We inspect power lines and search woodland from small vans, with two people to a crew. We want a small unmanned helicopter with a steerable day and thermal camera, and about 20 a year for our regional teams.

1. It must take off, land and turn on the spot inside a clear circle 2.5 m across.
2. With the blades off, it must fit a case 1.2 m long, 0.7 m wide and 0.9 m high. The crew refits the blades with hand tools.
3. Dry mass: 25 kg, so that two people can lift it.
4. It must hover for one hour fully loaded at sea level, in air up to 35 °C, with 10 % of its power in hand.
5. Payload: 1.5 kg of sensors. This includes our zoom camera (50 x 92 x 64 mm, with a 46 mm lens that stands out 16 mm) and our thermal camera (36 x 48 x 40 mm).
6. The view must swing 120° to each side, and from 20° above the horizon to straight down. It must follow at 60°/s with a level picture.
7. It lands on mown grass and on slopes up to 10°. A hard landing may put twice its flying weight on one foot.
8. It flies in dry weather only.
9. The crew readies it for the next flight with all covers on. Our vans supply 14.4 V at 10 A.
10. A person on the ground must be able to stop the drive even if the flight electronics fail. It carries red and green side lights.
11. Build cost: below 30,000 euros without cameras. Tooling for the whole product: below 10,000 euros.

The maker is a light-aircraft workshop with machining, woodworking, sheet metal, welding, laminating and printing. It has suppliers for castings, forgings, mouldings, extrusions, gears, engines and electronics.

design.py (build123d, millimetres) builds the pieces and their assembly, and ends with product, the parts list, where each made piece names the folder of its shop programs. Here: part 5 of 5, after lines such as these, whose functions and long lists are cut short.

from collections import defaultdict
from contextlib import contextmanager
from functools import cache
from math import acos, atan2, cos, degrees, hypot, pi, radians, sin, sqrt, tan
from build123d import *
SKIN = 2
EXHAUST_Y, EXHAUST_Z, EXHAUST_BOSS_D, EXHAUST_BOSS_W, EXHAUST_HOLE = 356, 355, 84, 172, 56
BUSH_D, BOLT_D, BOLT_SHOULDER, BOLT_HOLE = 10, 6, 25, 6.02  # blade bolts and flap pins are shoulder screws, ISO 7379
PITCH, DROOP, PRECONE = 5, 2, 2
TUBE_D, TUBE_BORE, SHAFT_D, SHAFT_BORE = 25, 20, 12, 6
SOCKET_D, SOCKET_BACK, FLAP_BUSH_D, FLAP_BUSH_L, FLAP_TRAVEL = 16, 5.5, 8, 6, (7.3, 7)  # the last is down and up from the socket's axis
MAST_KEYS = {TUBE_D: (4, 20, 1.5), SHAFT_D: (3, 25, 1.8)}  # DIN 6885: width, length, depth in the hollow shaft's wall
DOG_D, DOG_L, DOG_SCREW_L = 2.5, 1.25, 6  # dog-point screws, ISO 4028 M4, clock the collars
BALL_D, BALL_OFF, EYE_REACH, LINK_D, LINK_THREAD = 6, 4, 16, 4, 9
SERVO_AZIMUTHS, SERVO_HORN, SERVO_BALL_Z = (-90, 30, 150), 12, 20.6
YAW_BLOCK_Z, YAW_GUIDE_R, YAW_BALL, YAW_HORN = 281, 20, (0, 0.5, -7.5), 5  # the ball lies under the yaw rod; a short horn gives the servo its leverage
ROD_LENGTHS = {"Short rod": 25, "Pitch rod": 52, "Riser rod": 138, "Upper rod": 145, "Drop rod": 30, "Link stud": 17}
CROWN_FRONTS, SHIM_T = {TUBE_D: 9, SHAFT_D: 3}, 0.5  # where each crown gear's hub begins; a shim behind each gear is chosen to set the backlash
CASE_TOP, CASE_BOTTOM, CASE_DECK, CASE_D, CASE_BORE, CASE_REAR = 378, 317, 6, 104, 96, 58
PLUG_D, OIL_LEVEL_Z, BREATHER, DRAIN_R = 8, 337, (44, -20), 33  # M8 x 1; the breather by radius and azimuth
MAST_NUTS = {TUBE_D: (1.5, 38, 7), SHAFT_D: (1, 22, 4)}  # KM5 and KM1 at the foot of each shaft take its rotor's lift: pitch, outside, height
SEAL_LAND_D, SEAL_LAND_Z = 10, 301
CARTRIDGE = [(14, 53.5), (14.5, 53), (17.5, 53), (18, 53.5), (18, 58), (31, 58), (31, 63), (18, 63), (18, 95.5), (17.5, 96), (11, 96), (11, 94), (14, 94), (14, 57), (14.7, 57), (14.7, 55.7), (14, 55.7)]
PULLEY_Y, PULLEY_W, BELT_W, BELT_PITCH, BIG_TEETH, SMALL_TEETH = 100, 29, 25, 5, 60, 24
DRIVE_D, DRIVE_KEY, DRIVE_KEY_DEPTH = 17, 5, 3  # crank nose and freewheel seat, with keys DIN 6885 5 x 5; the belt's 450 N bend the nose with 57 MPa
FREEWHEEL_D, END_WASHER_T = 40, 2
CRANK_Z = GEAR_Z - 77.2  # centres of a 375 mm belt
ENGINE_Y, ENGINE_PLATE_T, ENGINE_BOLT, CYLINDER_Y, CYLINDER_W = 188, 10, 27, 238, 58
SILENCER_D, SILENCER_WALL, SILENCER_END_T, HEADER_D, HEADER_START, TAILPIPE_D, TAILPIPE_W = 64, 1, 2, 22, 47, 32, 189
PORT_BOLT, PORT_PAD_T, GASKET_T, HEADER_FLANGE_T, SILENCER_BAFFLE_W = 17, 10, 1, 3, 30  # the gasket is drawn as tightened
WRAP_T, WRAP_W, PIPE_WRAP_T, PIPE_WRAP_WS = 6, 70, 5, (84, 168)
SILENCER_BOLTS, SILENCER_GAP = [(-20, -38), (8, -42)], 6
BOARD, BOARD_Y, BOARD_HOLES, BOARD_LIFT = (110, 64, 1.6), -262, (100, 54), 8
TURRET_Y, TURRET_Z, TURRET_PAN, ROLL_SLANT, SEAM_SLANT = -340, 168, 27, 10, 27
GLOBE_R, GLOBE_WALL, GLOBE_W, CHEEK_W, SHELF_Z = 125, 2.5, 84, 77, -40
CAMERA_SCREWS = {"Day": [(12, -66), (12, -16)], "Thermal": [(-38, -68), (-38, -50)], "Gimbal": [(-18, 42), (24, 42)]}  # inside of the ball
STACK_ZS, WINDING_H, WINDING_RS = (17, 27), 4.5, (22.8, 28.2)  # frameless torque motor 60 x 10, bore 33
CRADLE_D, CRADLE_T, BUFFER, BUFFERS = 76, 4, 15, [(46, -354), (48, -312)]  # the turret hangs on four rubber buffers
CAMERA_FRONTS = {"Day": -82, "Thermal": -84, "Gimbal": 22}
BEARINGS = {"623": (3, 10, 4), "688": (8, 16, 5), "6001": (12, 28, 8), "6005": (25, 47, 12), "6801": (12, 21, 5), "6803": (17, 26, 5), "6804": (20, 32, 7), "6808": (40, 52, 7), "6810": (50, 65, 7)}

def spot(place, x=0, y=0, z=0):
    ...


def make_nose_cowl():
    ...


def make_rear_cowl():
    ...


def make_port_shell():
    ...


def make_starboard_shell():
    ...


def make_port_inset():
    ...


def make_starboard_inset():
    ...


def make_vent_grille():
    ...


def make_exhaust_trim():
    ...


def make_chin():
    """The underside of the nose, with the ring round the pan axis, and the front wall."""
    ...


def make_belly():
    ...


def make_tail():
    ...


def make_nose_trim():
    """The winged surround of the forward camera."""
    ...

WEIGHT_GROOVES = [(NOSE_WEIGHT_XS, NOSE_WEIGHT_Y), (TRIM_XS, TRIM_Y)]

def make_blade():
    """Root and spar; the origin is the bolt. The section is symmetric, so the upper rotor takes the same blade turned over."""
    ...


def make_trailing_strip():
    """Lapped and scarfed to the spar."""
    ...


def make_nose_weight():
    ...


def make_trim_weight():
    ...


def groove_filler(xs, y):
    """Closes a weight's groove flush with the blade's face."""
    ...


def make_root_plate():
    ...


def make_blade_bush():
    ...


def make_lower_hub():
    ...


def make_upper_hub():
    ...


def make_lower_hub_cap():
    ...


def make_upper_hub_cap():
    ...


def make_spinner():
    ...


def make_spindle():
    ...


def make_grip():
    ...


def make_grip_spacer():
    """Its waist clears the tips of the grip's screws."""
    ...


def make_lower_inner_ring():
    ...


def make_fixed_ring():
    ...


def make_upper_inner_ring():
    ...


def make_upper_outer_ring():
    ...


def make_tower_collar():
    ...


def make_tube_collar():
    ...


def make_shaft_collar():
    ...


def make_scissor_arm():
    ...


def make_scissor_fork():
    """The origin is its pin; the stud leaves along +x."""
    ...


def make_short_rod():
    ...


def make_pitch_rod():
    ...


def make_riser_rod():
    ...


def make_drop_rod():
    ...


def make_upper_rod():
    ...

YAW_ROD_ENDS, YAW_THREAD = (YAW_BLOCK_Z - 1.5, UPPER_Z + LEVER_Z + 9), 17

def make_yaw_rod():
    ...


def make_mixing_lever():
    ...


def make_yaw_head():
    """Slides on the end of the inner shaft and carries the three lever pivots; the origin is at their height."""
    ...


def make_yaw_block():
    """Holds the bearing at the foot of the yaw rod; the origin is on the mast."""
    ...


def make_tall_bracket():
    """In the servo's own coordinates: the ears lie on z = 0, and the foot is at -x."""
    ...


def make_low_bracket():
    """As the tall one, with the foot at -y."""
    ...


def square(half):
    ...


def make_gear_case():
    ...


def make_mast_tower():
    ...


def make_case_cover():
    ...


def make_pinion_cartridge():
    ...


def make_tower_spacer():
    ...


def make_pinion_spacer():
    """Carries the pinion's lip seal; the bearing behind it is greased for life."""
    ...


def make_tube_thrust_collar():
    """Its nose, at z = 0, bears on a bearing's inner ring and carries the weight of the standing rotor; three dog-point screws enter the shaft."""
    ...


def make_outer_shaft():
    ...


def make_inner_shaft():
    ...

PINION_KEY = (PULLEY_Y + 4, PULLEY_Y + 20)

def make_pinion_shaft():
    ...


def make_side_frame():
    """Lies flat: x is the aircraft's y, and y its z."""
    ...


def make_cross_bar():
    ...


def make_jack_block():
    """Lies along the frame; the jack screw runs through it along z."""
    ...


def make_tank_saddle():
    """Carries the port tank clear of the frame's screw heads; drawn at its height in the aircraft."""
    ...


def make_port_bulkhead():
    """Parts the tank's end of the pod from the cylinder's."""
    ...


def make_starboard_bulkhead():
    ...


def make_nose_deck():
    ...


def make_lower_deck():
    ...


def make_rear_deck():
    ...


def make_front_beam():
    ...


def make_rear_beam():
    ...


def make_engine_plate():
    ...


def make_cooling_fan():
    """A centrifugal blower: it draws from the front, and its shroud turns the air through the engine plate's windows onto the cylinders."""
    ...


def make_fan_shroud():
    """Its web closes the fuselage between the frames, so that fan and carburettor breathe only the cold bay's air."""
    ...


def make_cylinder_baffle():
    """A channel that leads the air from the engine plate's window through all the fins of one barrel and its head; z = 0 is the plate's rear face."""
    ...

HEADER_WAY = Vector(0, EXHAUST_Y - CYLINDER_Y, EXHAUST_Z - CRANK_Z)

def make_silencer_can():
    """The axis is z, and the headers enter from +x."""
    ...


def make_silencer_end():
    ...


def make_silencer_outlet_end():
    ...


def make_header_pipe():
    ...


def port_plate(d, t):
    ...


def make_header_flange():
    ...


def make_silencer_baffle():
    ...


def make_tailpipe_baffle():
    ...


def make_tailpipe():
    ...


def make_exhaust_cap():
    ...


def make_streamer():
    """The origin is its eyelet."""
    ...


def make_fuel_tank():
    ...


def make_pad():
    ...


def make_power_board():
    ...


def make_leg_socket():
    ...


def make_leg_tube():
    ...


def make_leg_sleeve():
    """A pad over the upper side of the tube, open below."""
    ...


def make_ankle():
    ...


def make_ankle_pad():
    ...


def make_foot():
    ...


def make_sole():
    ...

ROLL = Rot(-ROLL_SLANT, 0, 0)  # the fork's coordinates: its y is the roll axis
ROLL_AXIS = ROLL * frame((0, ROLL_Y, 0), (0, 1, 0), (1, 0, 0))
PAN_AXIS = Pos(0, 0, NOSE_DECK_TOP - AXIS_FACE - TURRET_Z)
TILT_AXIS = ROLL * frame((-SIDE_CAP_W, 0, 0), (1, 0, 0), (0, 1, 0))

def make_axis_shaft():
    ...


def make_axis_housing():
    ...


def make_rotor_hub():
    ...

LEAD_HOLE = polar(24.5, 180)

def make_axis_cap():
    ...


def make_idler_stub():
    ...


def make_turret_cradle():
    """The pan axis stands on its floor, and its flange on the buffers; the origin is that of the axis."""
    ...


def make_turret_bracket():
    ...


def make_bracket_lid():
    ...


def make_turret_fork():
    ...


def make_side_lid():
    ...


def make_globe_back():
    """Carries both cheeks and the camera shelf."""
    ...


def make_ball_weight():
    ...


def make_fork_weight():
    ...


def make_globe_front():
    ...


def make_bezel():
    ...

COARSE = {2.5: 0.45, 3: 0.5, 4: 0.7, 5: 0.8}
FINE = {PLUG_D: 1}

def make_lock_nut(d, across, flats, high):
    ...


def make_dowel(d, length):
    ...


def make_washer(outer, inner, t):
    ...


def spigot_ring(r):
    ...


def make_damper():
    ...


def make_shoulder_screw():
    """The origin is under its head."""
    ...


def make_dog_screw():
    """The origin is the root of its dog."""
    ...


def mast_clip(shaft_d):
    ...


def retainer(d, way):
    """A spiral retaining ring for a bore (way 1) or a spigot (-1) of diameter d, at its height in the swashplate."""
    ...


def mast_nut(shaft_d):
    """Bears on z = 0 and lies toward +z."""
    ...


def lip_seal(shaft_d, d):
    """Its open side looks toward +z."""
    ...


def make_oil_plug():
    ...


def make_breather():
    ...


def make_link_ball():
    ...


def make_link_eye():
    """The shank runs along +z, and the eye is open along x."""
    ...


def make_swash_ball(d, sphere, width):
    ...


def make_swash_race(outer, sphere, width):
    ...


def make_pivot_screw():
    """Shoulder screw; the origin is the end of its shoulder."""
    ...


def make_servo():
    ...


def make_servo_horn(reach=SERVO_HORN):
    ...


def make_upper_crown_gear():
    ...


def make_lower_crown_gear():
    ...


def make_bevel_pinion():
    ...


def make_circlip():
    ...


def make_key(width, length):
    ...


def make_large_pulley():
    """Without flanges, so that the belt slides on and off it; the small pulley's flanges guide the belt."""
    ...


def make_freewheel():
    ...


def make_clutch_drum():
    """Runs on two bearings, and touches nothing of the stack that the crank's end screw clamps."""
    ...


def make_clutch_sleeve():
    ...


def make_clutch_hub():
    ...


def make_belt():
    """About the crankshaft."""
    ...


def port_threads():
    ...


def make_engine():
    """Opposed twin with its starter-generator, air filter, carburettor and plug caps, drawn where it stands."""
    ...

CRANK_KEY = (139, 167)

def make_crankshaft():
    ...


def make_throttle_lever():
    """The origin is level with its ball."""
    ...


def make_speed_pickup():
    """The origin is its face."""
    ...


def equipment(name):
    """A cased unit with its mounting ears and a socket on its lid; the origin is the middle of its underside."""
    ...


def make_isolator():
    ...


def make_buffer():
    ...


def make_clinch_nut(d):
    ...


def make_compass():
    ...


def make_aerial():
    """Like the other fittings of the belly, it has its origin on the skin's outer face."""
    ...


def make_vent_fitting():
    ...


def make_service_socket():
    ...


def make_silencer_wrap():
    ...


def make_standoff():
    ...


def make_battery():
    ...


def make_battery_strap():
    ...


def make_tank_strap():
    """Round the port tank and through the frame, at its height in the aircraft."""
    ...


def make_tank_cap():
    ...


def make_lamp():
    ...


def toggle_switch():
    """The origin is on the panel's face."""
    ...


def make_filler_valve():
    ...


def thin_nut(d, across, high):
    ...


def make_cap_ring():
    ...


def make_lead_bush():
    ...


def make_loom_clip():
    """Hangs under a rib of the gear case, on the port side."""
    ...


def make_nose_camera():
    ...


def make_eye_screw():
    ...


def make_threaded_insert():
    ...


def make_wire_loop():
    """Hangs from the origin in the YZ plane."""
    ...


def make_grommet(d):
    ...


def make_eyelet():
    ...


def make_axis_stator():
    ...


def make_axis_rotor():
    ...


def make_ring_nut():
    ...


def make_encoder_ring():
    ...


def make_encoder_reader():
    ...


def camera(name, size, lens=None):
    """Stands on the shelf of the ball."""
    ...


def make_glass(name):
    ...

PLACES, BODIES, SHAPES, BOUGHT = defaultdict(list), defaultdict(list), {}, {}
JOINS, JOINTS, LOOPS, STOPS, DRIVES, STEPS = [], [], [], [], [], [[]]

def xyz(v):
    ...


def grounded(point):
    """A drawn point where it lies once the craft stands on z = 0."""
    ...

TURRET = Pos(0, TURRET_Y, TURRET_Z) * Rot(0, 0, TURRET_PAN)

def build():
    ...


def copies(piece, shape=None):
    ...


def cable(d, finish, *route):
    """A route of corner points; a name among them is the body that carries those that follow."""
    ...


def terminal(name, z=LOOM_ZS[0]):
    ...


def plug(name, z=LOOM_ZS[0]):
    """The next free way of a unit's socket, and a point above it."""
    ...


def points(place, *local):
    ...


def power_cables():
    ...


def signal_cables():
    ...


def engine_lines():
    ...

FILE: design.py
def turret_cables():
    """A supply and data bus goes from driver to driver through the hollow shafts, with the video lead beside it."""
    black, grey = "black rubber", "grey rubber"
    pan, roll, tilt, fork = Pos(0, TURRET_Y, TURRET_Z) * PAN_AXIS, TURRET * ROLL_AXIS, TURRET * TILT_AXIS, TURRET * ROLL

    def down_the_arm(x):
        return [spot(TURRET, x, 0, 205), "pan", *points(TURRET, (x, 0, 152), (x, 98, 152), (x, 146, 100))]

    def round_the_fork(lane):
        return [spot(roll, lane, 0, 30), "roll", *points(fork, (0, 146, lane), (0, 131.5, lane), (-44, 131.5, lane), (-92, 112, lane), (-105, 60, lane), (-105, 0, lane), (-75, 0, lane)), "tilt"]
    found = [cable(3, black, *terminal("Turret", 406), *points(pan, (44, 20, 46), (44, -20, 42.5), (24, -20, 42.5), (24, -5, 42.5))),
             cable(3, black, *points(pan, (24, 0, 45), (24, 0, 57), (2, 0, 57)), *down_the_arm(2), *points(roll, (24, -42, 42.5), (24, -5, 42.5))),
             cable(3, black, "pan", *points(roll, (24, 0, 45), (24, 0, 56), (2, 0, 56)), *round_the_fork(2), *points(tilt, (0, 2, 57), (24, 0, 57), (24, 0, 45))),
             cable(3, black, "tilt", *points(tilt, (24, -5, 42.5), (24, -16, 42.5)), *points(TURRET, (-16, 34, -14), (-16, 34, SHELF_Z + 14))),
             cable(2, grey, *plug("Mission computer", 430), spot(pan, -2, 0, 75), *down_the_arm(-2), *points(roll, (-2, -42, 41), (-2, -22, 54), (-2, 0, 54)), *round_the_fork(-2),
                   *points(TURRET, (-22, 0, -2), (-18, 40, -2), (-8, 50, -12), (-8, 50, SHELF_Z + 14))),
             cable(2.5, grey, "tilt", *points(TURRET, (12, CAMERA_FRONTS["Day"] + 92, 0), (12, 32, 0), (12, 32, SHELF_Z + 14))),
             cable(2, grey, "tilt", *points(TURRET, (-24, CAMERA_FRONTS["Thermal"] + 48, -32), (-24, -4, -32), (-20, CAMERA_FRONTS["Gimbal"], -32)))]
    for place, body in ((pan, "frame"), (roll, "pan"), (tilt, "tilt")):
        found.append(cable(1.8, black, body, *points(place, (24, 5, 42.5), (22, 16, 42.5), (8, 25, 42.5), (-18, 22, 42.5), (LEAD_HOLE.X, 10, 43), (LEAD_HOLE.X, 0, 43), (LEAD_HOLE.X, 0, STACK_ZS[1] + WINDING_H))))
    return found


# ---- What each piece is
HARD_ALLOY, ALLOY, PLATE, STEEL, STAINLESS, NYLON = "aluminium 7075-T6", "aluminium 6061-T6", "aluminium 6061-T6", "alloy steel 42CrMo4", "stainless steel 304", "PA12"
WHITE, BLACK, SILVER, BLADE_PAINT = "#f2f2f0 paint", "#17171b paint", "#b9bcc2 paint", "#26282e paint"
MADE = {}
for names, material, finish in [
    (("Lower hub", "Upper hub", "Grip", "Lower inner ring", "Fixed ring", "Upper inner ring", "Upper outer ring", "Mixing lever", "Yaw head", "Lower hub cap", "Upper hub cap", "Root plate"), HARD_ALLOY, "aluminium"),
    (("Tower collar", "Tube collar", "Shaft collar", "Scissor arm", "Scissor fork", "Yaw block", "Tall bracket", "Low bracket", "Grip spacer", "Blade bush", "Rotor hub", "Gear case", "Mast tower", "Case cover", "Pinion cartridge",
      "Tower spacer", "Pinion spacer", "Tube thrust collar", "Jack block", "Turret cradle", "Cross bar", "Front beam", "Rear beam", "Engine plate", "Leg socket", "Leg tube", "Axis shaft", "Axis housing", "Axis cap",
      "Idler stub"), ALLOY, "aluminium"),
    (("Side frame", "Nose deck", "Lower deck", "Rear deck"), PLATE, "aluminium"),
    (("Spindle", "Outer shaft", "Inner shaft", "Pinion shaft", "Clutch sleeve"), STEEL, "steel"),
    (("Nose weight", "Trim weight"), "mild steel S235", "steel"), (("Ball weight", "Fork weight"), "brass C360", "brass"),
    (("Cylinder baffle", "Port bulkhead", "Starboard bulkhead", "Vent grille"), "aluminium 5052-H32", "aluminium"),
    (("Short rod", "Pitch rod", "Riser rod", "Upper rod", "Drop rod", "Yaw rod"), STEEL, "blackened steel"),
    (("Silencer can", "Silencer end", "Silencer outlet end", "Header pipe", "Header flange", "Silencer baffle", "Tailpipe baffle", "Tailpipe", "Exhaust trim"), STAINLESS, "stainless steel"),
    (("Blade",), "ash", BLADE_PAINT), (("Trailing strip",), "cedar", BLADE_PAINT),
    (("Nose cowl", "Rear cowl", "Spinner", "Globe back", "Globe front"), NYLON, BLACK),
    (("Chin", "Belly", "Tail", "Nose trim", "Turret bracket", "Bracket lid", "Turret fork", "Side lid", "Bezel"), NYLON, WHITE),
    (("Cooling fan", "Fan shroud", "Tank saddle", "Leg sleeve", "Ankle pad", "Foot"), NYLON, "black plastic"),
    (("Ankle",), NYLON, SILVER),
    (("Port shell", "Starboard shell"), "ASA", "#f2f2f0 plastic"),
    (("Port inset", "Starboard inset"), "aluminium 5052-H32", "#0b55c8 paint"),
    (("Exhaust cap",), NYLON, "#c8381a paint"), (("Streamer",), "fabric", "#c01820 fabric"), (("Fuel tank",), "HDPE", "white plastic"),
    (("Pad",), "foam", "black foam"), (("Sole",), "rubber", "black rubber"), (("Power board",), "FR4", "green")]:
    MADE.update({name: {"folder": name.lower().replace(" ", "_"), "material": material, "finish": finish} for name in names})


def thread(d, start, end, male=False, pitch=None):
    return {"male": male, "d": d, "pitch": pitch or {**COARSE, **FINE}[d], "from": list(start), "to": list(end)}


def unit(sold_as, material, finish, grams, *threads, **words):
    return {"bought": sold_as, "material": material, "finish": finish, "grams": grams, **({"threads": list(threads)} if threads else {}), **words}


def shelf_threads(name):
    return [thread(3, (x, y, SHELF_Z), (x, y, SHELF_Z + 6)) for x, y in CAMERA_SCREWS[name]]


def rubber(sold_as):
    return {"bought": sold_as, "material": "rubber NBR", "finish": "black rubber"}


def spring_ring(sold_as, grams):
    return unit(sold_as, "spring steel", "blackened steel", grams, flexible=True)


def belly_fitting(sold_as, material, finish, grams, d, length, pitch):
    return unit(sold_as, material, finish, grams, thread(d, (0, 0, 0), (0, 0, -length), True, pitch))


MADE["Yaw head"]["threads"] = [thread(3, (0, 0, -6), (0, 0, 4))]
MADE["Yaw rod"]["threads"] = [thread(3, *[(0, 0, YAW_ROD_ENDS[1] - YAW_ROD_ENDS[0] - z) for z in (YAW_THREAD, 0)], True)]
ENGINE, SERVO = "petrol motor, opposed twin two-stroke 100 cc, 6.8 kW at 9000 rpm, with 300 W starter-generator", "hobby servo standard 65 g, digital, 7.4 V, 3.2 N m"
LINK, THRUST, FILLER_RESIN = "ball link M3 with 6 mm ball", "thrust ball bearing F8-16M, 8 x 16 x 5", "epoxy resin filler"
MOTOR, ENCODER = "frameless torque motor 60 x 10, bore 33, 0.5 N m", "magnetic encoder ring and reader 36, absolute 18 bit, with 12 V 3 A driver"
TOGGLE, WRAP = "toggle switch 12 V 6 A, double pole, M6 x 0.75 bush", "glass fibre exhaust wrap 50 x 2, 750 C, tied with stainless wire"
CLUTCH = "centrifugal clutch 70 mm, three shoes, engages at 3500 rpm, bore 17, its drum with an HTD 5M pulley of 24 teeth and seats for two 6803 bearings"
LOWER_BALL, UPPER_BALL = "spherical plain bearing GE25, lined", "spherical plain bearing GE12, lined"
UNITS = {
    "Link eye": unit(LINK, "PA6-GF30", "black plastic", 0.5, thread(3, (0, 0, EYE_REACH), (0, 0, 7.5))), "Link ball": unit(LINK, "stainless steel", "chrome", 0.7),
    "Lower swash race": unit(LOWER_BALL, "bearing steel", "steel", 55), "Lower swash ball": unit(LOWER_BALL, "bronze", "bronze", 55),
    "Upper swash race": unit(UPPER_BALL, "bearing steel", "steel", 8), "Upper swash ball": unit(UPPER_BALL, "bronze", "bronze", 8),
    "Thrust bearing inboard race": unit(THRUST, "bearing steel", "steel", 2.6), "Thrust bearing outboard race": unit(THRUST, "bearing steel", "steel", 1.4),
    "Thrust shim": unit("shim ring 12 x 16 x 0.5", "spring steel", "steel", 0.3), "Tube shim": unit("shim ring 25 x 31 x 0.5", "spring steel", "steel", 1),
    "Damper": rubber("O-ring 9.5 x 3.5, NBR 90"), "Cover O-ring": rubber("O-ring 93 x 1.5, NBR 70"), "Cartridge O-ring": rubber("O-ring 33 x 1.5, NBR 70"), "Spacer O-ring": rubber("O-ring 25.5 x 1.5, NBR 70"),
    "Pinion seal": unit("rotary shaft seal 12 x 22 x 7, type A", "rubber NBR", "black rubber", 4), "Shaft seal": unit("rotary shaft seal 10 x 28 x 7, type A", "rubber NBR", "black rubber", 7),
    "Oil plug": unit("screw plug DIN 908 M8 x 1, magnetic, with sealing ring", "steel", "zinc steel", 5, thread(PLUG_D, (0, 0, 0), (0, 0, -7), True)),
    "Breather": unit("gearbox breather M8 x 1", "brass", "brass", 7, thread(PLUG_D, (0, 0, 0), (0, 0, -6), True)),
    "Flap bush": unit("PTFE-lined plain bush 6 x 8 x 6", "steel", "zinc steel", 1),
    "Shoulder screw": unit("shoulder screw ISO 7379 6 x 25, M5, class 12.9", "alloy steel", "blackened steel", 9, thread(5, (0, 0, -BOLT_SHOULDER), (0, 0, -BOLT_SHOULDER - 9.5), True)),
    "Dog screw": unit("dog-point set screw ISO 4028 M4 x 6", "steel", "blackened steel", 0.4, thread(4, (0, 0, DOG_SCREW_L - DOG_L), (0, 0, 0), True)),
    "Tube key": unit("parallel key DIN 6885, 4 x 4 x 20", "steel C45", "steel", 2.4), "Shaft key": unit("parallel key DIN 6885, 3 x 3 x 25", "steel C45", "steel", 1.7),
    "Tube nut": unit("slotted round nut KM5, M25 x 1.5", "steel", "blackened steel", 25, thread(TUBE_D, (0, 0, 0), (0, 0, MAST_NUTS[TUBE_D][2]), pitch=MAST_NUTS[TUBE_D][0])),
    "Shaft nut": unit("slotted round nut KM1, M12 x 1", "steel", "blackened steel", 7, thread(SHAFT_D, (0, 0, 0), (0, 0, MAST_NUTS[SHAFT_D][2]), pitch=MAST_NUTS[SHAFT_D][0])),
    "Tube circlip": spring_ring("shaft circlip DIN 471, 25 x 1.2", 2), "Shaft circlip": spring_ring("shaft circlip DIN 471, 12 x 1", 0.5),
    "Lower bore retainer": spring_ring("spiral retaining ring for a 65 bore", 4), "Lower spigot retainer": spring_ring("spiral retaining ring for a 50 shaft", 3),
    "Upper bore retainer": spring_ring("spiral retaining ring for a 52 bore", 3), "Upper spigot retainer": spring_ring("spiral retaining ring for a 40 shaft", 2.5),
    "Nose filler": unit(FILLER_RESIN, "epoxy", BLADE_PAINT, 5), "Trim filler": unit(FILLER_RESIN, "epoxy", BLADE_PAINT, 1),
    "Link stud": unit("threaded stud M3 x 17", "steel", "blackened steel", 0.8, thread(3, (0, 0, 0), (0, 0, ROD_LENGTHS["Link stud"]), True)),
    "Clinch nut M3": {"bought": "CLINCH M3"}, "Clinch nut M4": {"bought": "CLINCH M4"}, "Nut M5": {"bought": "ISO4032 M5"}, "Pickup nut": {"bought": "ISO4035 M8x1"},
    "Washer M5": {"bought": "ISO7089 M5"}, "Lock nut M3": {"bought": "ISO10511 M3"}, "Lock nut M5": {"bought": "ISO7040 M5"},
    "End washer": unit("shaft end washer 5.3 x 20 x 2", "steel", "zinc steel", 4.6), "Trim washer": unit("large washer 4.3 x 25 x 1.5", "steel", "zinc steel", 5.6),
    "Pivot screw": unit("shoulder screw 4 x 5, M3", "steel", "blackened steel", 1.5, thread(3, (0, 0, 0), (0, 0, -6), True)),
    "Servo": unit(SERVO, "PA6-GF30", "black plastic", 62), "Servo horn": unit(SERVO, "aluminium", "aluminium", 4, thread(2.5, (0, -SERVO_HORN, 16.6), (0, -SERVO_HORN, 12.1))),
    "Short horn": unit(SERVO, "aluminium", "aluminium", 3, thread(2.5, (0, -YAW_HORN, 16.6), (0, -YAW_HORN, 12.1))),
    "Upper crown gear": unit("bevel gear module 2, 45 teeth, hardened, bore 25 with keyway", "case-hardening steel", "steel", 380),
    "Lower crown gear": unit("bevel gear module 2, 45 teeth, hardened, bore 12 with keyway", "case-hardening steel", "steel", 380),
    "Bevel pinion": unit("bevel gear module 2, 15 teeth, hardened, bore 12", "case-hardening steel", "steel", 65),
    "Circlip": spring_ring("internal circlip DIN 472, 28 x 1.2", 2),
    "Pinion key": unit("parallel key DIN 6885, 5 x 5 x 16", "steel C45", "steel", 3), "Crank key": unit("parallel key DIN 6885, 5 x 5 x 28", "steel C45", "steel", 5),
    "Large pulley": unit("timing pulley HTD 5M, 60 teeth, 25 mm belt, without flanges, bore 40", "aluminium", "aluminium", 230),
    "Freewheel": unit("sprag freewheel with bearings 17 x 40 x 24, keyed, 60 N m", "bearing steel", "steel", 140),
    "Belt": unit("timing belt HTD 5M, 25 wide, 375 long", "rubber CR", "black rubber", 35),
    "Clutch drum": unit(CLUTCH, "steel", "steel", 260), "Clutch hub": unit(CLUTCH, "steel", "steel", 280),
    "Exhaust gasket": unit("graphite exhaust gasket for a 20 port, holes 34 apart", "graphite", "grey plastic", 1),
    "Silencer wrap": unit(WRAP, "glass fibre fabric", "#cfc9b8 fabric", 70), "Tailpipe wrap": unit(WRAP, "glass fibre fabric", "#cfc9b8 fabric", 20),
    "Engine": unit(ENGINE, "aluminium", "aluminium", 3000, *[thread(5, (x, ENGINE_Y, CRANK_Z + z), (x, ENGINE_Y + 10, CRANK_Z + z)) for x, z in square(ENGINE_BOLT)],
                   *[thread(5, xyz(a), xyz(b)) for a, b in port_threads()]),
    "Crankshaft": unit(ENGINE, "steel", "steel", 270, thread(5, (0, 0, PULLEY_Y + 0.2), (0, 0, PULLEY_Y + 15))),
    "Throttle lever": unit(ENGINE, "steel", "zinc steel", 8, thread(2.5, (0, -SERVO_HORN, -BALL_OFF), (0, -SERVO_HORN, -BALL_OFF - 5.95))),
    "Speed pickup": unit("Hall gear-tooth sensor M8 x 1, 5 V", "stainless steel", "stainless steel", 10, thread(PLUG_D, (0, 0, 0), (0, 0, 22), True)),
    "Autopilot": unit("autopilot with inertial unit, barometer and 7.4 V servo supply, 12 V 8 W", "aluminium", "dark grey paint", 160),
    "Mission computer": unit("mission computer with video encoder, 12 V 20 W", "aluminium", "black paint", 240),
    "Engine controller": unit("engine control unit with ignition, fuel pump and filter, 12 V 30 W", "aluminium", "black paint", 290),
    "Charge regulator": unit("three-phase charge regulator and starter drive 14.4 V, 200 W, 28 A for 2 s", "aluminium", "aluminium", 140),
    "Radio modem": unit("radio modem 2.4 GHz for command, telemetry and video, 12 V 5 W", "aluminium", "aluminium", 45),
    "Cut-off receiver": unit("fail-safe ignition cut-off receiver 868 MHz, 12 V 0.5 W", "ABS", "black plastic", 15), "Compass": unit("three-axis magnetometer, 5 V", "ABS", "black plastic", 6),
    "Radio aerial": belly_fitting("whip antenna 2.4 GHz on an M6 x 0.75 panel socket", "TPU", "black rubber", 10, 6, 8, 0.75),
    "Cut-off aerial": belly_fitting("whip antenna 868 MHz on an M6 x 0.75 panel socket", "TPU", "black rubber", 10, 6, 8, 0.75),
    "Vent fitting": belly_fitting("bulkhead hose barb for 4 mm hose, M6 x 0.75", "aluminium", "aluminium", 1.5, 6, 8, 0.75),
    "Service socket": belly_fitting("keyed panel socket M12 x 1 with cap, 2 poles 10 A and 4 data poles", "brass", "nickel", 14, 12, 10, 1),
    "Turret buffer": unit("rubber buffer 15 x 15, 55 Shore A, M4 stud and socket", "rubber NR", "black rubber", 7, thread(4, (0, 0, 0), (0, 0, -6), True), thread(4, (0, 0, BUFFER), (0, 0, BUFFER - 5))),
    "Satellite antenna": unit("satellite receiver with patch antenna, 5 V", "ABS", "black plastic", 35),
    "Laser altimeter": unit("laser altimeter 100 m, 5 V", "ABS", "black plastic", 35),
    "Isolator": unit("silicone buffer 10 x 10, M3 stud and socket", "silicone", "black rubber", 3, thread(3, (0, 0, 0), (0, 0, -5), True), thread(3, (0, 0, 10), (0, 0, 4))),
    "Standoff": unit("hexagon standoff M3 x 8, male and female", "brass", "nickel", 2, thread(3, (0, 0, 0), (0, 0, -5), True), thread(3, (0, 0, BOARD_LIFT), (0, 0, 2))),
    "Battery": unit("LiFePO4 battery 13.2 V 3 Ah with protection, balancer and on/off input", "PVC", "blue plastic", 440),
    "Battery strap": unit("hook-and-loop strap 16 x 250", "fabric", "black fabric", 4, flexible=True), "Tank strap": unit("hook-and-loop strap 16 x 500", "fabric", "black fabric", 8, flexible=True),
    "Tank cap": unit("tank stopper 20 mm with clunk, vent barb and level probe, 5 V", "rubber NBR", "black rubber", 32),
    "Port lamp": unit("navigation lamp LED red 12 V 1 W with two-pin socket", "PC", "#c81818 plastic", 8), "Starboard lamp": unit("navigation lamp LED green 12 V 1 W with two-pin socket", "PC", "#128a32 plastic", 8),
    "Stop switch": unit(TOGGLE, "steel", "chrome", 6, thread(6, (0, 0, -SKIN), (0, 0, 5), True, 0.75)), "Master switch": unit(TOGGLE, "steel", "chrome", 6, thread(6, (0, 0, -SKIN), (0, 0, 5), True, 0.75)),
    "Switch nut": {"bought": "ISO4035 M6x0.75"}, "Panel nut": {"bought": "ISO4035 M6x0.75"}, "Filler nut": {"bought": "ISO4035 M10x0.75"}, "Socket nut": {"bought": "ISO4035 M12x1"},
    "Filler valve": belly_fitting("self-closing fuel filler valve for 4 mm hose, M10 x 0.75", "aluminium", "aluminium", 6, 10, 9, 0.75),
    "Mica spacer": unit("mica spacer 4.3 x 12 x 6", "mica", "grey plastic", 1.3), "Hot nut M4": unit("all-metal lock nut DIN 980 M4", "stainless steel", "stainless steel", 1, thread(4, (0, 0, 0), (0, 0, 4.2))),
    "Cap ring": rubber("O-ring 26.5 x 2, NBR 70"),
    "Lead bush": {"bought": "cable bush 3 x 6", "material": "rubber EPDM", "finish": "black rubber"}, "Loom clip": unit("bonded flat cable clip 28 x 12", "PA6", "black plastic", 2),
    "Nose camera": unit("bullet camera 12 mm, 12 V 1 W", "aluminium", "black plastic", 12),
    "Eye screw": unit("eye screw M4", "stainless steel", "chrome", 4, thread(4, (0, 0, 0), (0, 0, -8), True)), "Wire loop": unit("wire key loop 1.5 mm", "stainless steel", "chrome", 2),
    "Threaded insert": unit("knurled threaded insert M4 x 8", "brass", "brass", 1, thread(4, (0, 0, 0), (0, 0, -8))),
    "Grommet": {"bought": "open grommet 20 x 3", "material": "rubber EPDM", "finish": "black rubber"}, "Small grommet": rubber("open grommet 12 x 3"),
    "Eyelet": unit("eyelet 6 mm", "brass", "nickel", 0.4),
    "Axis stator": unit(MOTOR, "laminated silicon steel", "copper", 138), "Axis rotor": unit(MOTOR, "steel ring with neodymium magnets", "nickel", 54),
    "Ring nut": unit("slotted round nut M20 x 1", "steel", "blackened steel", 9, thread(20, (0, 0, 40), (0, 0, 45), pitch=1)),
    "Encoder ring": unit(ENCODER, "steel", "black plastic", 10), "Encoder reader": unit(ENCODER, "FR4", "green", 4),
    "Day camera": unit("zoom camera block 30x, 12 V 5 W", "aluminium", "dark grey paint", 300, *shelf_threads("Day")),
    "Thermal camera": unit("thermal camera core 640 x 512 with lens, 12 V 2 W", "aluminium", "black paint", 150, *shelf_threads("Thermal")),
    "Gimbal controller": unit("three-axis gimbal controller with inertial unit and video switch, 12 V 3 W", "aluminium", "aluminium", 60, *shelf_threads("Gimbal")),
    "Day window": unit("coated glass window 54 x 2", "glass", "#10142a plastic", 11), "Thermal window": unit("germanium window 28 x 2", "germanium", "#202024 plastic", 7)}


def flying(turn, servos, yaw, throttle, pan, roll, tilt, seconds):
    flaps = {f"{rotor} flap {k}": DROOP + PRECONE for rotor in ("lower", "upper") for k in (1, 2, 3)}
    swash = {f"swash servo {k}": angle for k, angle in enumerate(servos, 1)}
    return {"move": {"lower rotor": turn, **flaps, **swash, "yaw servo": yaw, "throttle servo": throttle, "pan": pan, "roll": roll, "tilt": tilt}, "seconds": seconds, "steady": True}


SHOW = [flying(120, (0, 0, 0), 0, 15, -TURRET_PAN, 0, 0, 1), flying(420, (18, 18, 18), 0, 35, -95, 0, 35, 1.3), flying(780, (-14, 14, 14), 15, 20, -TURRET_PAN, 20, 85, 1.3),
        flying(1140, (0, 14, -14), -15, 20, 50, -20, 30, 1.3), flying(1440, (-14, -14, -14), 0, -20, 0, 0, 0, 1.1)]

if __name__ == "__main__":
    couples = build()
    assembly = Compound(children=[
        *copies("Lower hub", make_lower_hub()),  # Lower hub
        *copies("Upper hub", make_upper_hub()),  # Upper hub
        *copies("Grip", make_grip()),  # Grip
        *copies("Lower inner ring", make_lower_inner_ring()),  # Lower inner ring
        *copies("Fixed ring", make_fixed_ring()),  # Fixed ring
        *copies("Upper inner ring", make_upper_inner_ring()),  # Upper inner ring
        *copies("Upper outer ring", make_upper_outer_ring()),  # Upper outer ring
        *copies("Mixing lever", make_mixing_lever()),  # Mixing lever
        *copies("Yaw head", make_yaw_head()),  # Yaw head
        *copies("Tower collar", make_tower_collar()),  # Tower collar
        *copies("Tube collar", make_tube_collar()),  # Tube collar
        *copies("Shaft collar", make_shaft_collar()),  # Shaft collar
        *copies("Scissor arm", make_scissor_arm()),  # Scissor arm
        *copies("Scissor fork", make_scissor_fork()),  # Scissor fork
        *copies("Yaw block", make_yaw_block()),  # Yaw block
        *copies("Tall bracket", make_tall_bracket()),  # Tall bracket
        *copies("Low bracket", make_low_bracket()),  # Low bracket
        *copies("Grip spacer", make_grip_spacer()),  # Grip spacer
        *copies("Blade bush", make_blade_bush()),  # Blade bush
        *copies("Rotor hub", make_rotor_hub()),  # Rotor hub
        *copies("Gear case", make_gear_case()),  # Gear case
        *copies("Mast tower", make_mast_tower()),  # Mast tower
        *copies("Case cover", make_case_cover()),  # Case cover
        *copies("Pinion cartridge", make_pinion_cartridge()),  # Pinion cartridge
        *copies("Tower spacer", make_tower_spacer()),  # Tower spacer
        *copies("Pinion spacer", make_pinion_spacer()),  # Pinion spacer
        *copies("Tube thrust collar", make_tube_thrust_collar()),  # Tube thrust collar
        *copies("Cross bar", make_cross_bar()),  # Cross bar
        *copies("Front beam", make_front_beam()),  # Front beam
        *copies("Rear beam", make_rear_beam()),  # Rear beam
        *copies("Engine plate", make_engine_plate()),  # Engine plate
        *copies("Leg socket", make_leg_socket()),  # Leg socket
        *copies("Leg tube", make_leg_tube()),  # Leg tube
        *copies("Axis shaft", make_axis_shaft()),  # Axis shaft
        *copies("Axis housing", make_axis_housing()),  # Axis housing
        *copies("Axis cap", make_axis_cap()),  # Axis cap
        *copies("Idler stub", make_idler_stub()),  # Idler stub
        *copies("Side frame", make_side_frame()),  # Side frame
        *copies("Nose deck", make_nose_deck()),  # Nose deck
        *copies("Lower deck", make_lower_deck()),  # Lower deck
        *copies("Rear deck", make_rear_deck()),  # Rear deck
        *copies("Spindle", make_spindle()),  # Spindle
        *copies("Outer shaft", make_outer_shaft()),  # Outer shaft
        *copies("Inner shaft", make_inner_shaft()),  # Inner shaft
        *copies("Pinion shaft", make_pinion_shaft()),  # Pinion shaft
        *copies("Short rod", make_short_rod()),  # Short rod
        *copies("Pitch rod", make_pitch_rod()),  # Pitch rod
        *copies("Riser rod", make_riser_rod()),  # Riser rod
        *copies("Upper rod", make_upper_rod()),  # Upper rod
        *copies("Drop rod", make_drop_rod()),  # Drop rod
        *copies("Yaw rod", make_yaw_rod()),  # Yaw rod
        *copies("Silencer can", make_silencer_can()),  # Silencer can
        *copies("Silencer end", make_silencer_end()),  # Silencer end
        *copies("Silencer outlet end", make_silencer_outlet_end()),  # Silencer outlet end
        *copies("Header pipe", make_header_pipe()),  # Header pipe
        *copies("Tailpipe", make_tailpipe()),  # Tailpipe
        *copies("Blade", make_blade()),  # Blade
        *copies("Nose cowl", make_nose_cowl()),  # Nose cowl
        *copies("Rear cowl", make_rear_cowl()),  # Rear cowl
        *copies("Spinner", make_spinner()),  # Spinner
        *copies("Globe back", make_globe_back()),  # Globe back
        *copies("Globe front", make_globe_front()),  # Globe front
        *copies("Chin", make_chin()),  # Chin
        *copies("Belly", make_belly()),  # Belly
        *copies("Tail", make_tail()),  # Tail
        *copies("Nose trim", make_nose_trim()),  # Nose trim
        *copies("Turret bracket", make_turret_bracket()),  # Turret bracket
        *copies("Bracket lid", make_bracket_lid()),  # Bracket lid
        *copies("Turret fork", make_turret_fork()),  # Turret fork
        *copies("Side lid", make_side_lid()),  # Side lid
        *copies("Bezel", make_bezel()),  # Bezel
        *copies("Cooling fan", make_cooling_fan()),  # Cooling fan
        *copies("Fan shroud", make_fan_shroud()),  # Fan shroud
        *copies("Leg sleeve", make_leg_sleeve()),  # Leg sleeve
        *copies("Ankle pad", make_ankle_pad()),  # Ankle pad
        *copies("Foot", make_foot()),  # Foot
        *copies("Ankle", make_ankle()),  # Ankle
        *copies("Port shell", make_port_shell()),  # Port shell
        *copies("Starboard shell", make_starboard_shell()),  # Starboard shell
        *copies("Port inset", make_port_inset()),  # Port inset
        *copies("Starboard inset", make_starboard_inset()),  # Starboard inset
        *copies("Exhaust cap", make_exhaust_cap()),  # Exhaust cap
        *copies("Streamer", make_streamer()),  # Streamer
        *copies("Fuel tank", make_fuel_tank()),  # Fuel tank
        *copies("Pad", make_pad()),  # Pad
        *copies("Sole", make_sole()),  # Sole
        *copies("Power board", make_power_board()),  # Power board
        *copies("Lower hub cap", make_lower_hub_cap()),  # Lower hub cap
        *copies("Upper hub cap", make_upper_hub_cap()),  # Upper hub cap
        *copies("Trailing strip", make_trailing_strip()),  # Trailing strip
        *copies("Nose weight", make_nose_weight()),  # Nose weight
        *copies("Trim weight", make_trim_weight()),  # Trim weight
        *copies("Root plate", make_root_plate()),  # Root plate
        *copies("Jack block", make_jack_block()),  # Jack block
        *copies("Tank saddle", make_tank_saddle()),  # Tank saddle
        *copies("Port bulkhead", make_port_bulkhead()),  # Port bulkhead
        *copies("Starboard bulkhead", make_starboard_bulkhead()),  # Starboard bulkhead
        *copies("Cylinder baffle", make_cylinder_baffle()),  # Cylinder baffle
        *copies("Clutch sleeve", make_clutch_sleeve()),  # Clutch sleeve
        *copies("Header flange", make_header_flange()),  # Header flange
        *copies("Silencer baffle", make_silencer_baffle()),  # Silencer baffle
        *copies("Tailpipe baffle", make_tailpipe_baffle()),  # Tailpipe baffle
        *copies("Exhaust trim", make_exhaust_trim()),  # Exhaust trim
        *copies("Vent grille", make_vent_grille()),  # Vent grille
        *copies("Turret cradle", make_turret_cradle()),  # Turret cradle
        *copies("Ball weight", make_ball_weight()),  # Ball weight
        *copies("Fork weight", make_fork_weight()),  # Fork weight
        *copies("Link eye", make_link_eye()),  # Link eye
        *copies("Link ball", make_link_ball()),  # Link ball
        *copies("Lower swash race", make_swash_race(42, 35.5, 16)),  # Lower swash race
        *copies("Lower swash ball", make_swash_ball(TUBE_D, 35.5, 20)),  # Lower swash ball
        *copies("Upper swash race", make_swash_race(22, 18, 7)),  # Upper swash race
        *copies("Upper swash ball", make_swash_ball(SHAFT_D, 18, 10)),  # Upper swash ball
        *copies("Thrust bearing inboard race", make_washer(15.9, 8.3, 3.5)),  # Thrust bearing inboard race
        *copies("Thrust bearing outboard race", make_washer(15.6, 8.02, 1.5)),  # Thrust bearing outboard race
        *copies("Thrust shim", make_washer(15.9, 12, 0.5)),  # Thrust shim
        *copies("Damper", make_damper()),  # Damper
        *copies("Washer M5", make_washer(10, 5.3, 1)),  # Washer M5
        *copies("Lock nut M3", make_lock_nut(3, 5.5, 2.4, 3.9)),  # Lock nut M3
        *copies("Lock nut M5", make_lock_nut(5, 8, 4.7, 6.2)),  # Lock nut M5
        *copies("End washer", make_washer(20, 5.3, END_WASHER_T)),  # End washer
        *copies("Pivot screw", make_pivot_screw()),  # Pivot screw
        *copies("Servo", make_servo()),  # Servo
        *copies("Servo horn", make_servo_horn()),  # Servo horn
        *copies("Upper crown gear", make_upper_crown_gear()),  # Upper crown gear
        *copies("Lower crown gear", make_lower_crown_gear()),  # Lower crown gear
        *copies("Bevel pinion", make_bevel_pinion()),  # Bevel pinion
        *copies("Circlip", make_circlip()),  # Circlip
        *copies("Pinion key", make_key(DRIVE_KEY, PINION_KEY[1] - PINION_KEY[0])),  # Pinion key
        *copies("Crank key", make_key(DRIVE_KEY, CRANK_KEY[1] - CRANK_KEY[0])),  # Crank key
        *copies("Large pulley", make_large_pulley()),  # Large pulley
        *copies("Freewheel", make_freewheel()),  # Freewheel
        *copies("Belt", make_belt()),  # Belt
        *copies("Clutch drum", make_clutch_drum()),  # Clutch drum
        *copies("Clutch hub", make_clutch_hub()),  # Clutch hub
        *copies("Engine", make_engine()),  # Engine
        *copies("Crankshaft", make_crankshaft()),  # Crankshaft
        *copies("Throttle lever", make_throttle_lever()),  # Throttle lever
        *copies("Speed pickup", make_speed_pickup()),  # Speed pickup
        *copies("Autopilot", equipment("Autopilot")),  # Autopilot
        *copies("Mission computer", equipment("Mission computer")),  # Mission computer

        *copies("Engine controller", equipment("Engine controller")),  # Engine controller
        *copies("Charge regulator", equipment("Charge regulator")),  # Charge regulator
        *copies("Radio modem", equipment("Radio modem")),  # Radio modem
        *copies("Satellite antenna", equipment("Satellite antenna")),  # Satellite antenna
        *copies("Laser altimeter", equipment("Laser altimeter")),  # Laser altimeter
        *copies("Isolator", make_isolator()),  # Isolator
        *copies("Standoff", make_standoff()),  # Standoff
        *copies("Battery", make_battery()),  # Battery
        *copies("Battery strap", make_battery_strap()),  # Battery strap
        *copies("Tank strap", make_tank_strap()),  # Tank strap
        *copies("Tank cap", make_tank_cap()),  # Tank cap
        *copies("Port lamp", make_lamp()),  # Port lamp
        *copies("Starboard lamp", make_lamp()),  # Starboard lamp
        *copies("Stop switch", toggle_switch()),  # Stop switch
        *copies("Master switch", toggle_switch()),  # Master switch
        *copies("Switch nut", thin_nut(6, 10, 3.2)),  # Switch nut
        *copies("Filler nut", thin_nut(10, 16, 5)),  # Filler nut
        *copies("Filler valve", make_filler_valve()),  # Filler valve
        *copies("Mica spacer", make_washer(12, 4.3, SILENCER_GAP)),  # Mica spacer
        *copies("Hot nut M4", make_lock_nut(4, 7, 3, 4.2)),  # Hot nut M4
        *copies("Cap ring", make_cap_ring()),  # Cap ring
        *copies("Lead bush", make_lead_bush()),  # Lead bush
        *copies("Loom clip", make_loom_clip()),  # Loom clip
        *copies("Nose camera", make_nose_camera()),  # Nose camera
        *copies("Eye screw", make_eye_screw()),  # Eye screw
        *copies("Wire loop", make_wire_loop()),  # Wire loop
        *copies("Threaded insert", make_threaded_insert()),  # Threaded insert
        *copies("Grommet", make_grommet(20)),  # Grommet
        *copies("Eyelet", make_eyelet()),  # Eyelet
        *copies("Axis stator", make_axis_stator()),  # Axis stator
        *copies("Axis rotor", make_axis_rotor()),  # Axis rotor
        *copies("Ring nut", make_ring_nut()),  # Ring nut
        *copies("Encoder ring", make_encoder_ring()),  # Encoder ring
        *copies("Encoder reader", make_encoder_reader()),  # Encoder reader
        *copies("Day camera", camera("Day", (50, 92, 64), (46, 16))),  # Day camera
        *copies("Thermal camera", camera("Thermal", (36, 48, 40), (22, 14))),  # Thermal camera
        *copies("Gimbal controller", camera("Gimbal", (56, 40, 14))),  # Gimbal controller
        *copies("Day window", make_glass("Day")),  # Day window
        *copies("Thermal window", make_glass("Thermal")),  # Thermal window
        *copies("Tube shim", make_washer(31, TUBE_D + 0.05, SHIM_T)),  # Tube shim
        *copies("Cover O-ring", spigot_ring(CASE_BORE / 2)),  # Cover O-ring
        *copies("Cartridge O-ring", spigot_ring(CARTRIDGE[3][0])),  # Cartridge O-ring
        *copies("Spacer O-ring", spigot_ring(BEARINGS["6001"][1] / 2)),  # Spacer O-ring
        *copies("Pinion seal", lip_seal(SHAFT_D, 22)),  # Pinion seal
        *copies("Shaft seal", lip_seal(SEAL_LAND_D, 28)),  # Shaft seal
        *copies("Oil plug", make_oil_plug()),  # Oil plug
        *copies("Breather", make_breather()),  # Breather
        *copies("Flap bush", make_washer(FLAP_BUSH_D, BOLT_HOLE, FLAP_BUSH_L)),  # Flap bush
        *copies("Shoulder screw", make_shoulder_screw()),  # Shoulder screw
        *copies("Dog screw", make_dog_screw()),  # Dog screw
        *copies("Tube key", make_key(*MAST_KEYS[TUBE_D][:2])),  # Tube key
        *copies("Shaft key", make_key(*MAST_KEYS[SHAFT_D][:2])),  # Shaft key
        *copies("Tube nut", mast_nut(TUBE_D)),  # Tube nut
        *copies("Shaft nut", mast_nut(SHAFT_D)),  # Shaft nut
        *copies("Tube circlip", mast_clip(TUBE_D)),  # Tube circlip
        *copies("Shaft circlip", mast_clip(SHAFT_D)),  # Shaft circlip
        *copies("Lower bore retainer", retainer(BEARINGS["6810"][1], 1)),  # Lower bore retainer
        *copies("Lower spigot retainer", retainer(BEARINGS["6810"][0], -1)),  # Lower spigot retainer
        *copies("Upper bore retainer", retainer(BEARINGS["6808"][1], 1)),  # Upper bore retainer
        *copies("Upper spigot retainer", retainer(BEARINGS["6808"][0], -1)),  # Upper spigot retainer
        *copies("Nose filler", groove_filler(*WEIGHT_GROOVES[0])),  # Nose filler
        *copies("Trim filler", groove_filler(*WEIGHT_GROOVES[1])),  # Trim filler
        *copies("Link stud", make_dowel(3, ROD_LENGTHS["Link stud"])),  # Link stud
        *copies("Clinch nut M3", make_clinch_nut(3)),  # Clinch nut M3
        *copies("Clinch nut M4", make_clinch_nut(4)),  # Clinch nut M4
        *copies("Nut M5", thin_nut(5, 8, 4.7)),  # Nut M5
        *copies("Pickup nut", thin_nut(PLUG_D, 13, 4)),  # Pickup nut
        *copies("Trim washer", make_washer(25, 4.3, 1.5)),  # Trim washer
        *copies("Short horn", make_servo_horn(YAW_HORN)),  # Short horn
        *copies("Exhaust gasket", port_plate(HEADER_D - 2, GASKET_T)),  # Exhaust gasket
        *copies("Silencer wrap", make_silencer_wrap()),  # Silencer wrap
        *copies("Tailpipe wrap", make_washer(TAILPIPE_D + 2 * PIPE_WRAP_T, TAILPIPE_D, PIPE_WRAP_WS[1] - PIPE_WRAP_WS[0])),  # Tailpipe wrap
        *copies("Cut-off receiver", equipment("Cut-off receiver")),  # Cut-off receiver
        *copies("Compass", make_compass()),  # Compass
        *copies("Radio aerial", make_aerial()),  # Radio aerial
        *copies("Cut-off aerial", make_aerial()),  # Cut-off aerial
        *copies("Vent fitting", make_vent_fitting()),  # Vent fitting
        *copies("Service socket", make_service_socket()),  # Service socket
        *copies("Turret buffer", make_buffer()),  # Turret buffer
        *copies("Panel nut", thin_nut(6, 10, 3.2)),  # Panel nut
        *copies("Socket nut", thin_nut(12, 18, 6)),  # Socket nut
        *copies("Small grommet", make_grommet(12)),  # Small grommet
        *copies("Bearing 6001 inner ring"),  # Bearing 6001 inner ring
        *copies("Bearing 6001 outer ring"),  # Bearing 6001 outer ring
        *copies("Bearing 6005 inner ring"),  # Bearing 6005 inner ring
        *copies("Bearing 6005 outer ring"),  # Bearing 6005 outer ring
        *copies("Bearing 623 inner ring"),  # Bearing 623 inner ring
        *copies("Bearing 623 outer ring"),  # Bearing 623 outer ring
        *copies("Bearing 6801 inner ring"),  # Bearing 6801 inner ring
        *copies("Bearing 6801 outer ring"),  # Bearing 6801 outer ring
        *copies("Bearing 6803 inner ring"),  # Bearing 6803 inner ring
        *copies("Bearing 6803 outer ring"),  # Bearing 6803 outer ring
        *copies("Bearing 6804 inner ring"),  # Bearing 6804 inner ring
        *copies("Bearing 6804 outer ring"),  # Bearing 6804 outer ring
        *copies("Bearing 6808 inner ring"),  # Bearing 6808 inner ring
        *copies("Bearing 6808 outer ring"),  # Bearing 6808 outer ring
        *copies("Bearing 6810 inner ring"),  # Bearing 6810 inner ring
        *copies("Bearing 6810 outer ring"),  # Bearing 6810 outer ring
        *copies("Bearing 688 inner ring"),  # Bearing 688 inner ring
        *copies("Bearing 688 outer ring"),  # Bearing 688 outer ring
        *copies("Button screw M2.5x6"),  # Button screw M2.5x6
        *copies("Button screw M2.5x8"),  # Button screw M2.5x8
        *copies("Button screw M3x10"),  # Button screw M3x10
        *copies("Button screw M3x4"),  # Button screw M3x4
        *copies("Button screw M3x6"),  # Button screw M3x6
        *copies("Button screw M3x8"),  # Button screw M3x8
        *copies("Button screw M4x12"),  # Button screw M4x12
        *copies("Button screw M4x16"),  # Button screw M4x16
        *copies("Button screw M4x8"),  # Button screw M4x8
        *copies("Button screw M5x12"),  # Button screw M5x12
        *copies("Cap screw M2.5x12"),  # Cap screw M2.5x12
        *copies("Cap screw M2.5x6"),  # Cap screw M2.5x6
        *copies("Cap screw M2.5x8"),  # Cap screw M2.5x8
        *copies("Cap screw M3x10"),  # Cap screw M3x10
        *copies("Cap screw M3x8"),  # Cap screw M3x8
        *copies("Cap screw M4x10"),  # Cap screw M4x10
        *copies("Cap screw M4x12"),  # Cap screw M4x12
        *copies("Cap screw M4x16"),  # Cap screw M4x16
        *copies("Cap screw M4x30"),  # Cap screw M4x30
        *copies("Cap screw M5x10"),  # Cap screw M5x10
        *copies("Cap screw M5x12"),  # Cap screw M5x12
        *copies("Cap screw M5x16"),  # Cap screw M5x16
        *copies("Cap screw M5x25"),  # Cap screw M5x25
        *copies("Dowel 3x12"),  # Dowel 3x12
        *copies("Dowel 3x45"),  # Dowel 3x45
        *copies("Dowel 4x14"),  # Dowel 4x14
        *copies("Dowel 4x16"),  # Dowel 4x16
        *copies("Dowel 4x20"),  # Dowel 4x20
        *copies("Dowel 4x40"),  # Dowel 4x40
        *copies("Set screw M3x14"),  # Set screw M3x14
        *copies("Set screw M5x30"),  # Set screw M5x30
        *copies("Tapping screw 2.9x19"),  # Tapping screw 2.9x19
        *copies("Tapping screw 2.9x9.5"),  # Tapping screw 2.9x9.5
    ])
    product = {
        "name": "Coaxial unmanned helicopter with camera ball",
        "yearly": 20,
        "pieces": {**MADE, **UNITS, **BOUGHT},
        "bodies": BODIES, "joins": JOINS, "joints": JOINTS, "stops": STOPS, "loops": LOOPS, "couples": couples, "drives": DRIVES,
        "tools": [{"on": "Globe back-1", "at": grounded(TURRET.position), "payload_kg": 1.5}],
        "balances": True,
        # 13.2 V bus: starter-generator and regulator (200 W, 14 A, fuse 20 A), two LiFePO4 packs (15 A each) and the service socket (14.4 V charge and ground power, 10 A), joined on
        #   the power board, which fuses each branch: autopilot 7.5 A, mission computer 3 A, engine controller 5 A, radio 1 A, turret 7.5 A, each lamp 0.5 A.
        #   The master switch works both packs' on/off inputs. The service socket also has a data lead to the autopilot.
        # 7.4 V, 12 A from the autopilot: three swashplate servos, yaw servo, throttle servo (2.2 A each at stall), one three-core lead each.
        # 5 V, 1 A from the autopilot: speed pickup, laser altimeter, satellite receiver, compass. The monitor lead brings it the bus voltage.
        # Turret: each axis has its driver (2.4 A peak) on its encoder reader; bus and CAN run pan, roll, tilt, gimbal controller, cameras.
        # The engine controller feeds both plugs, pumps the fuel and reads both level probes. Its ignition runs through the stop switch, which is for work on the standing machine,
        #   and the cut-off receiver, which it feeds: that opens when the crew press their stop button or its signal fails, whatever autopilot and modem do. Each radio has its coax and aerial.
        # The filler line joins the pump's two suction lines, and so fills both tanks; each tank vents and overflows through the belly. Each lead is drawn as one sheath with all its cores
        "cables": [*power_cables(), *signal_cables(), *engine_lines(), *turret_cables()],
        "order": STEPS[0],
        "show": SHOW,
        "spec": {"flows": [{"of": "exhaust gas", "bar": 0.1, "in": grounded(Vector(CYLINDER_W, CYLINDER_Y, CRANK_Z) + HEADER_WAY.normalized() * (HEADER_START + 2)),
                            "out": grounded((2 - TAILPIPE_W, EXHAUST_Y, EXHAUST_Z)), "open": {"exhaust cap": 60}, "bore": 18}],
                 "grams": 25000},
    }
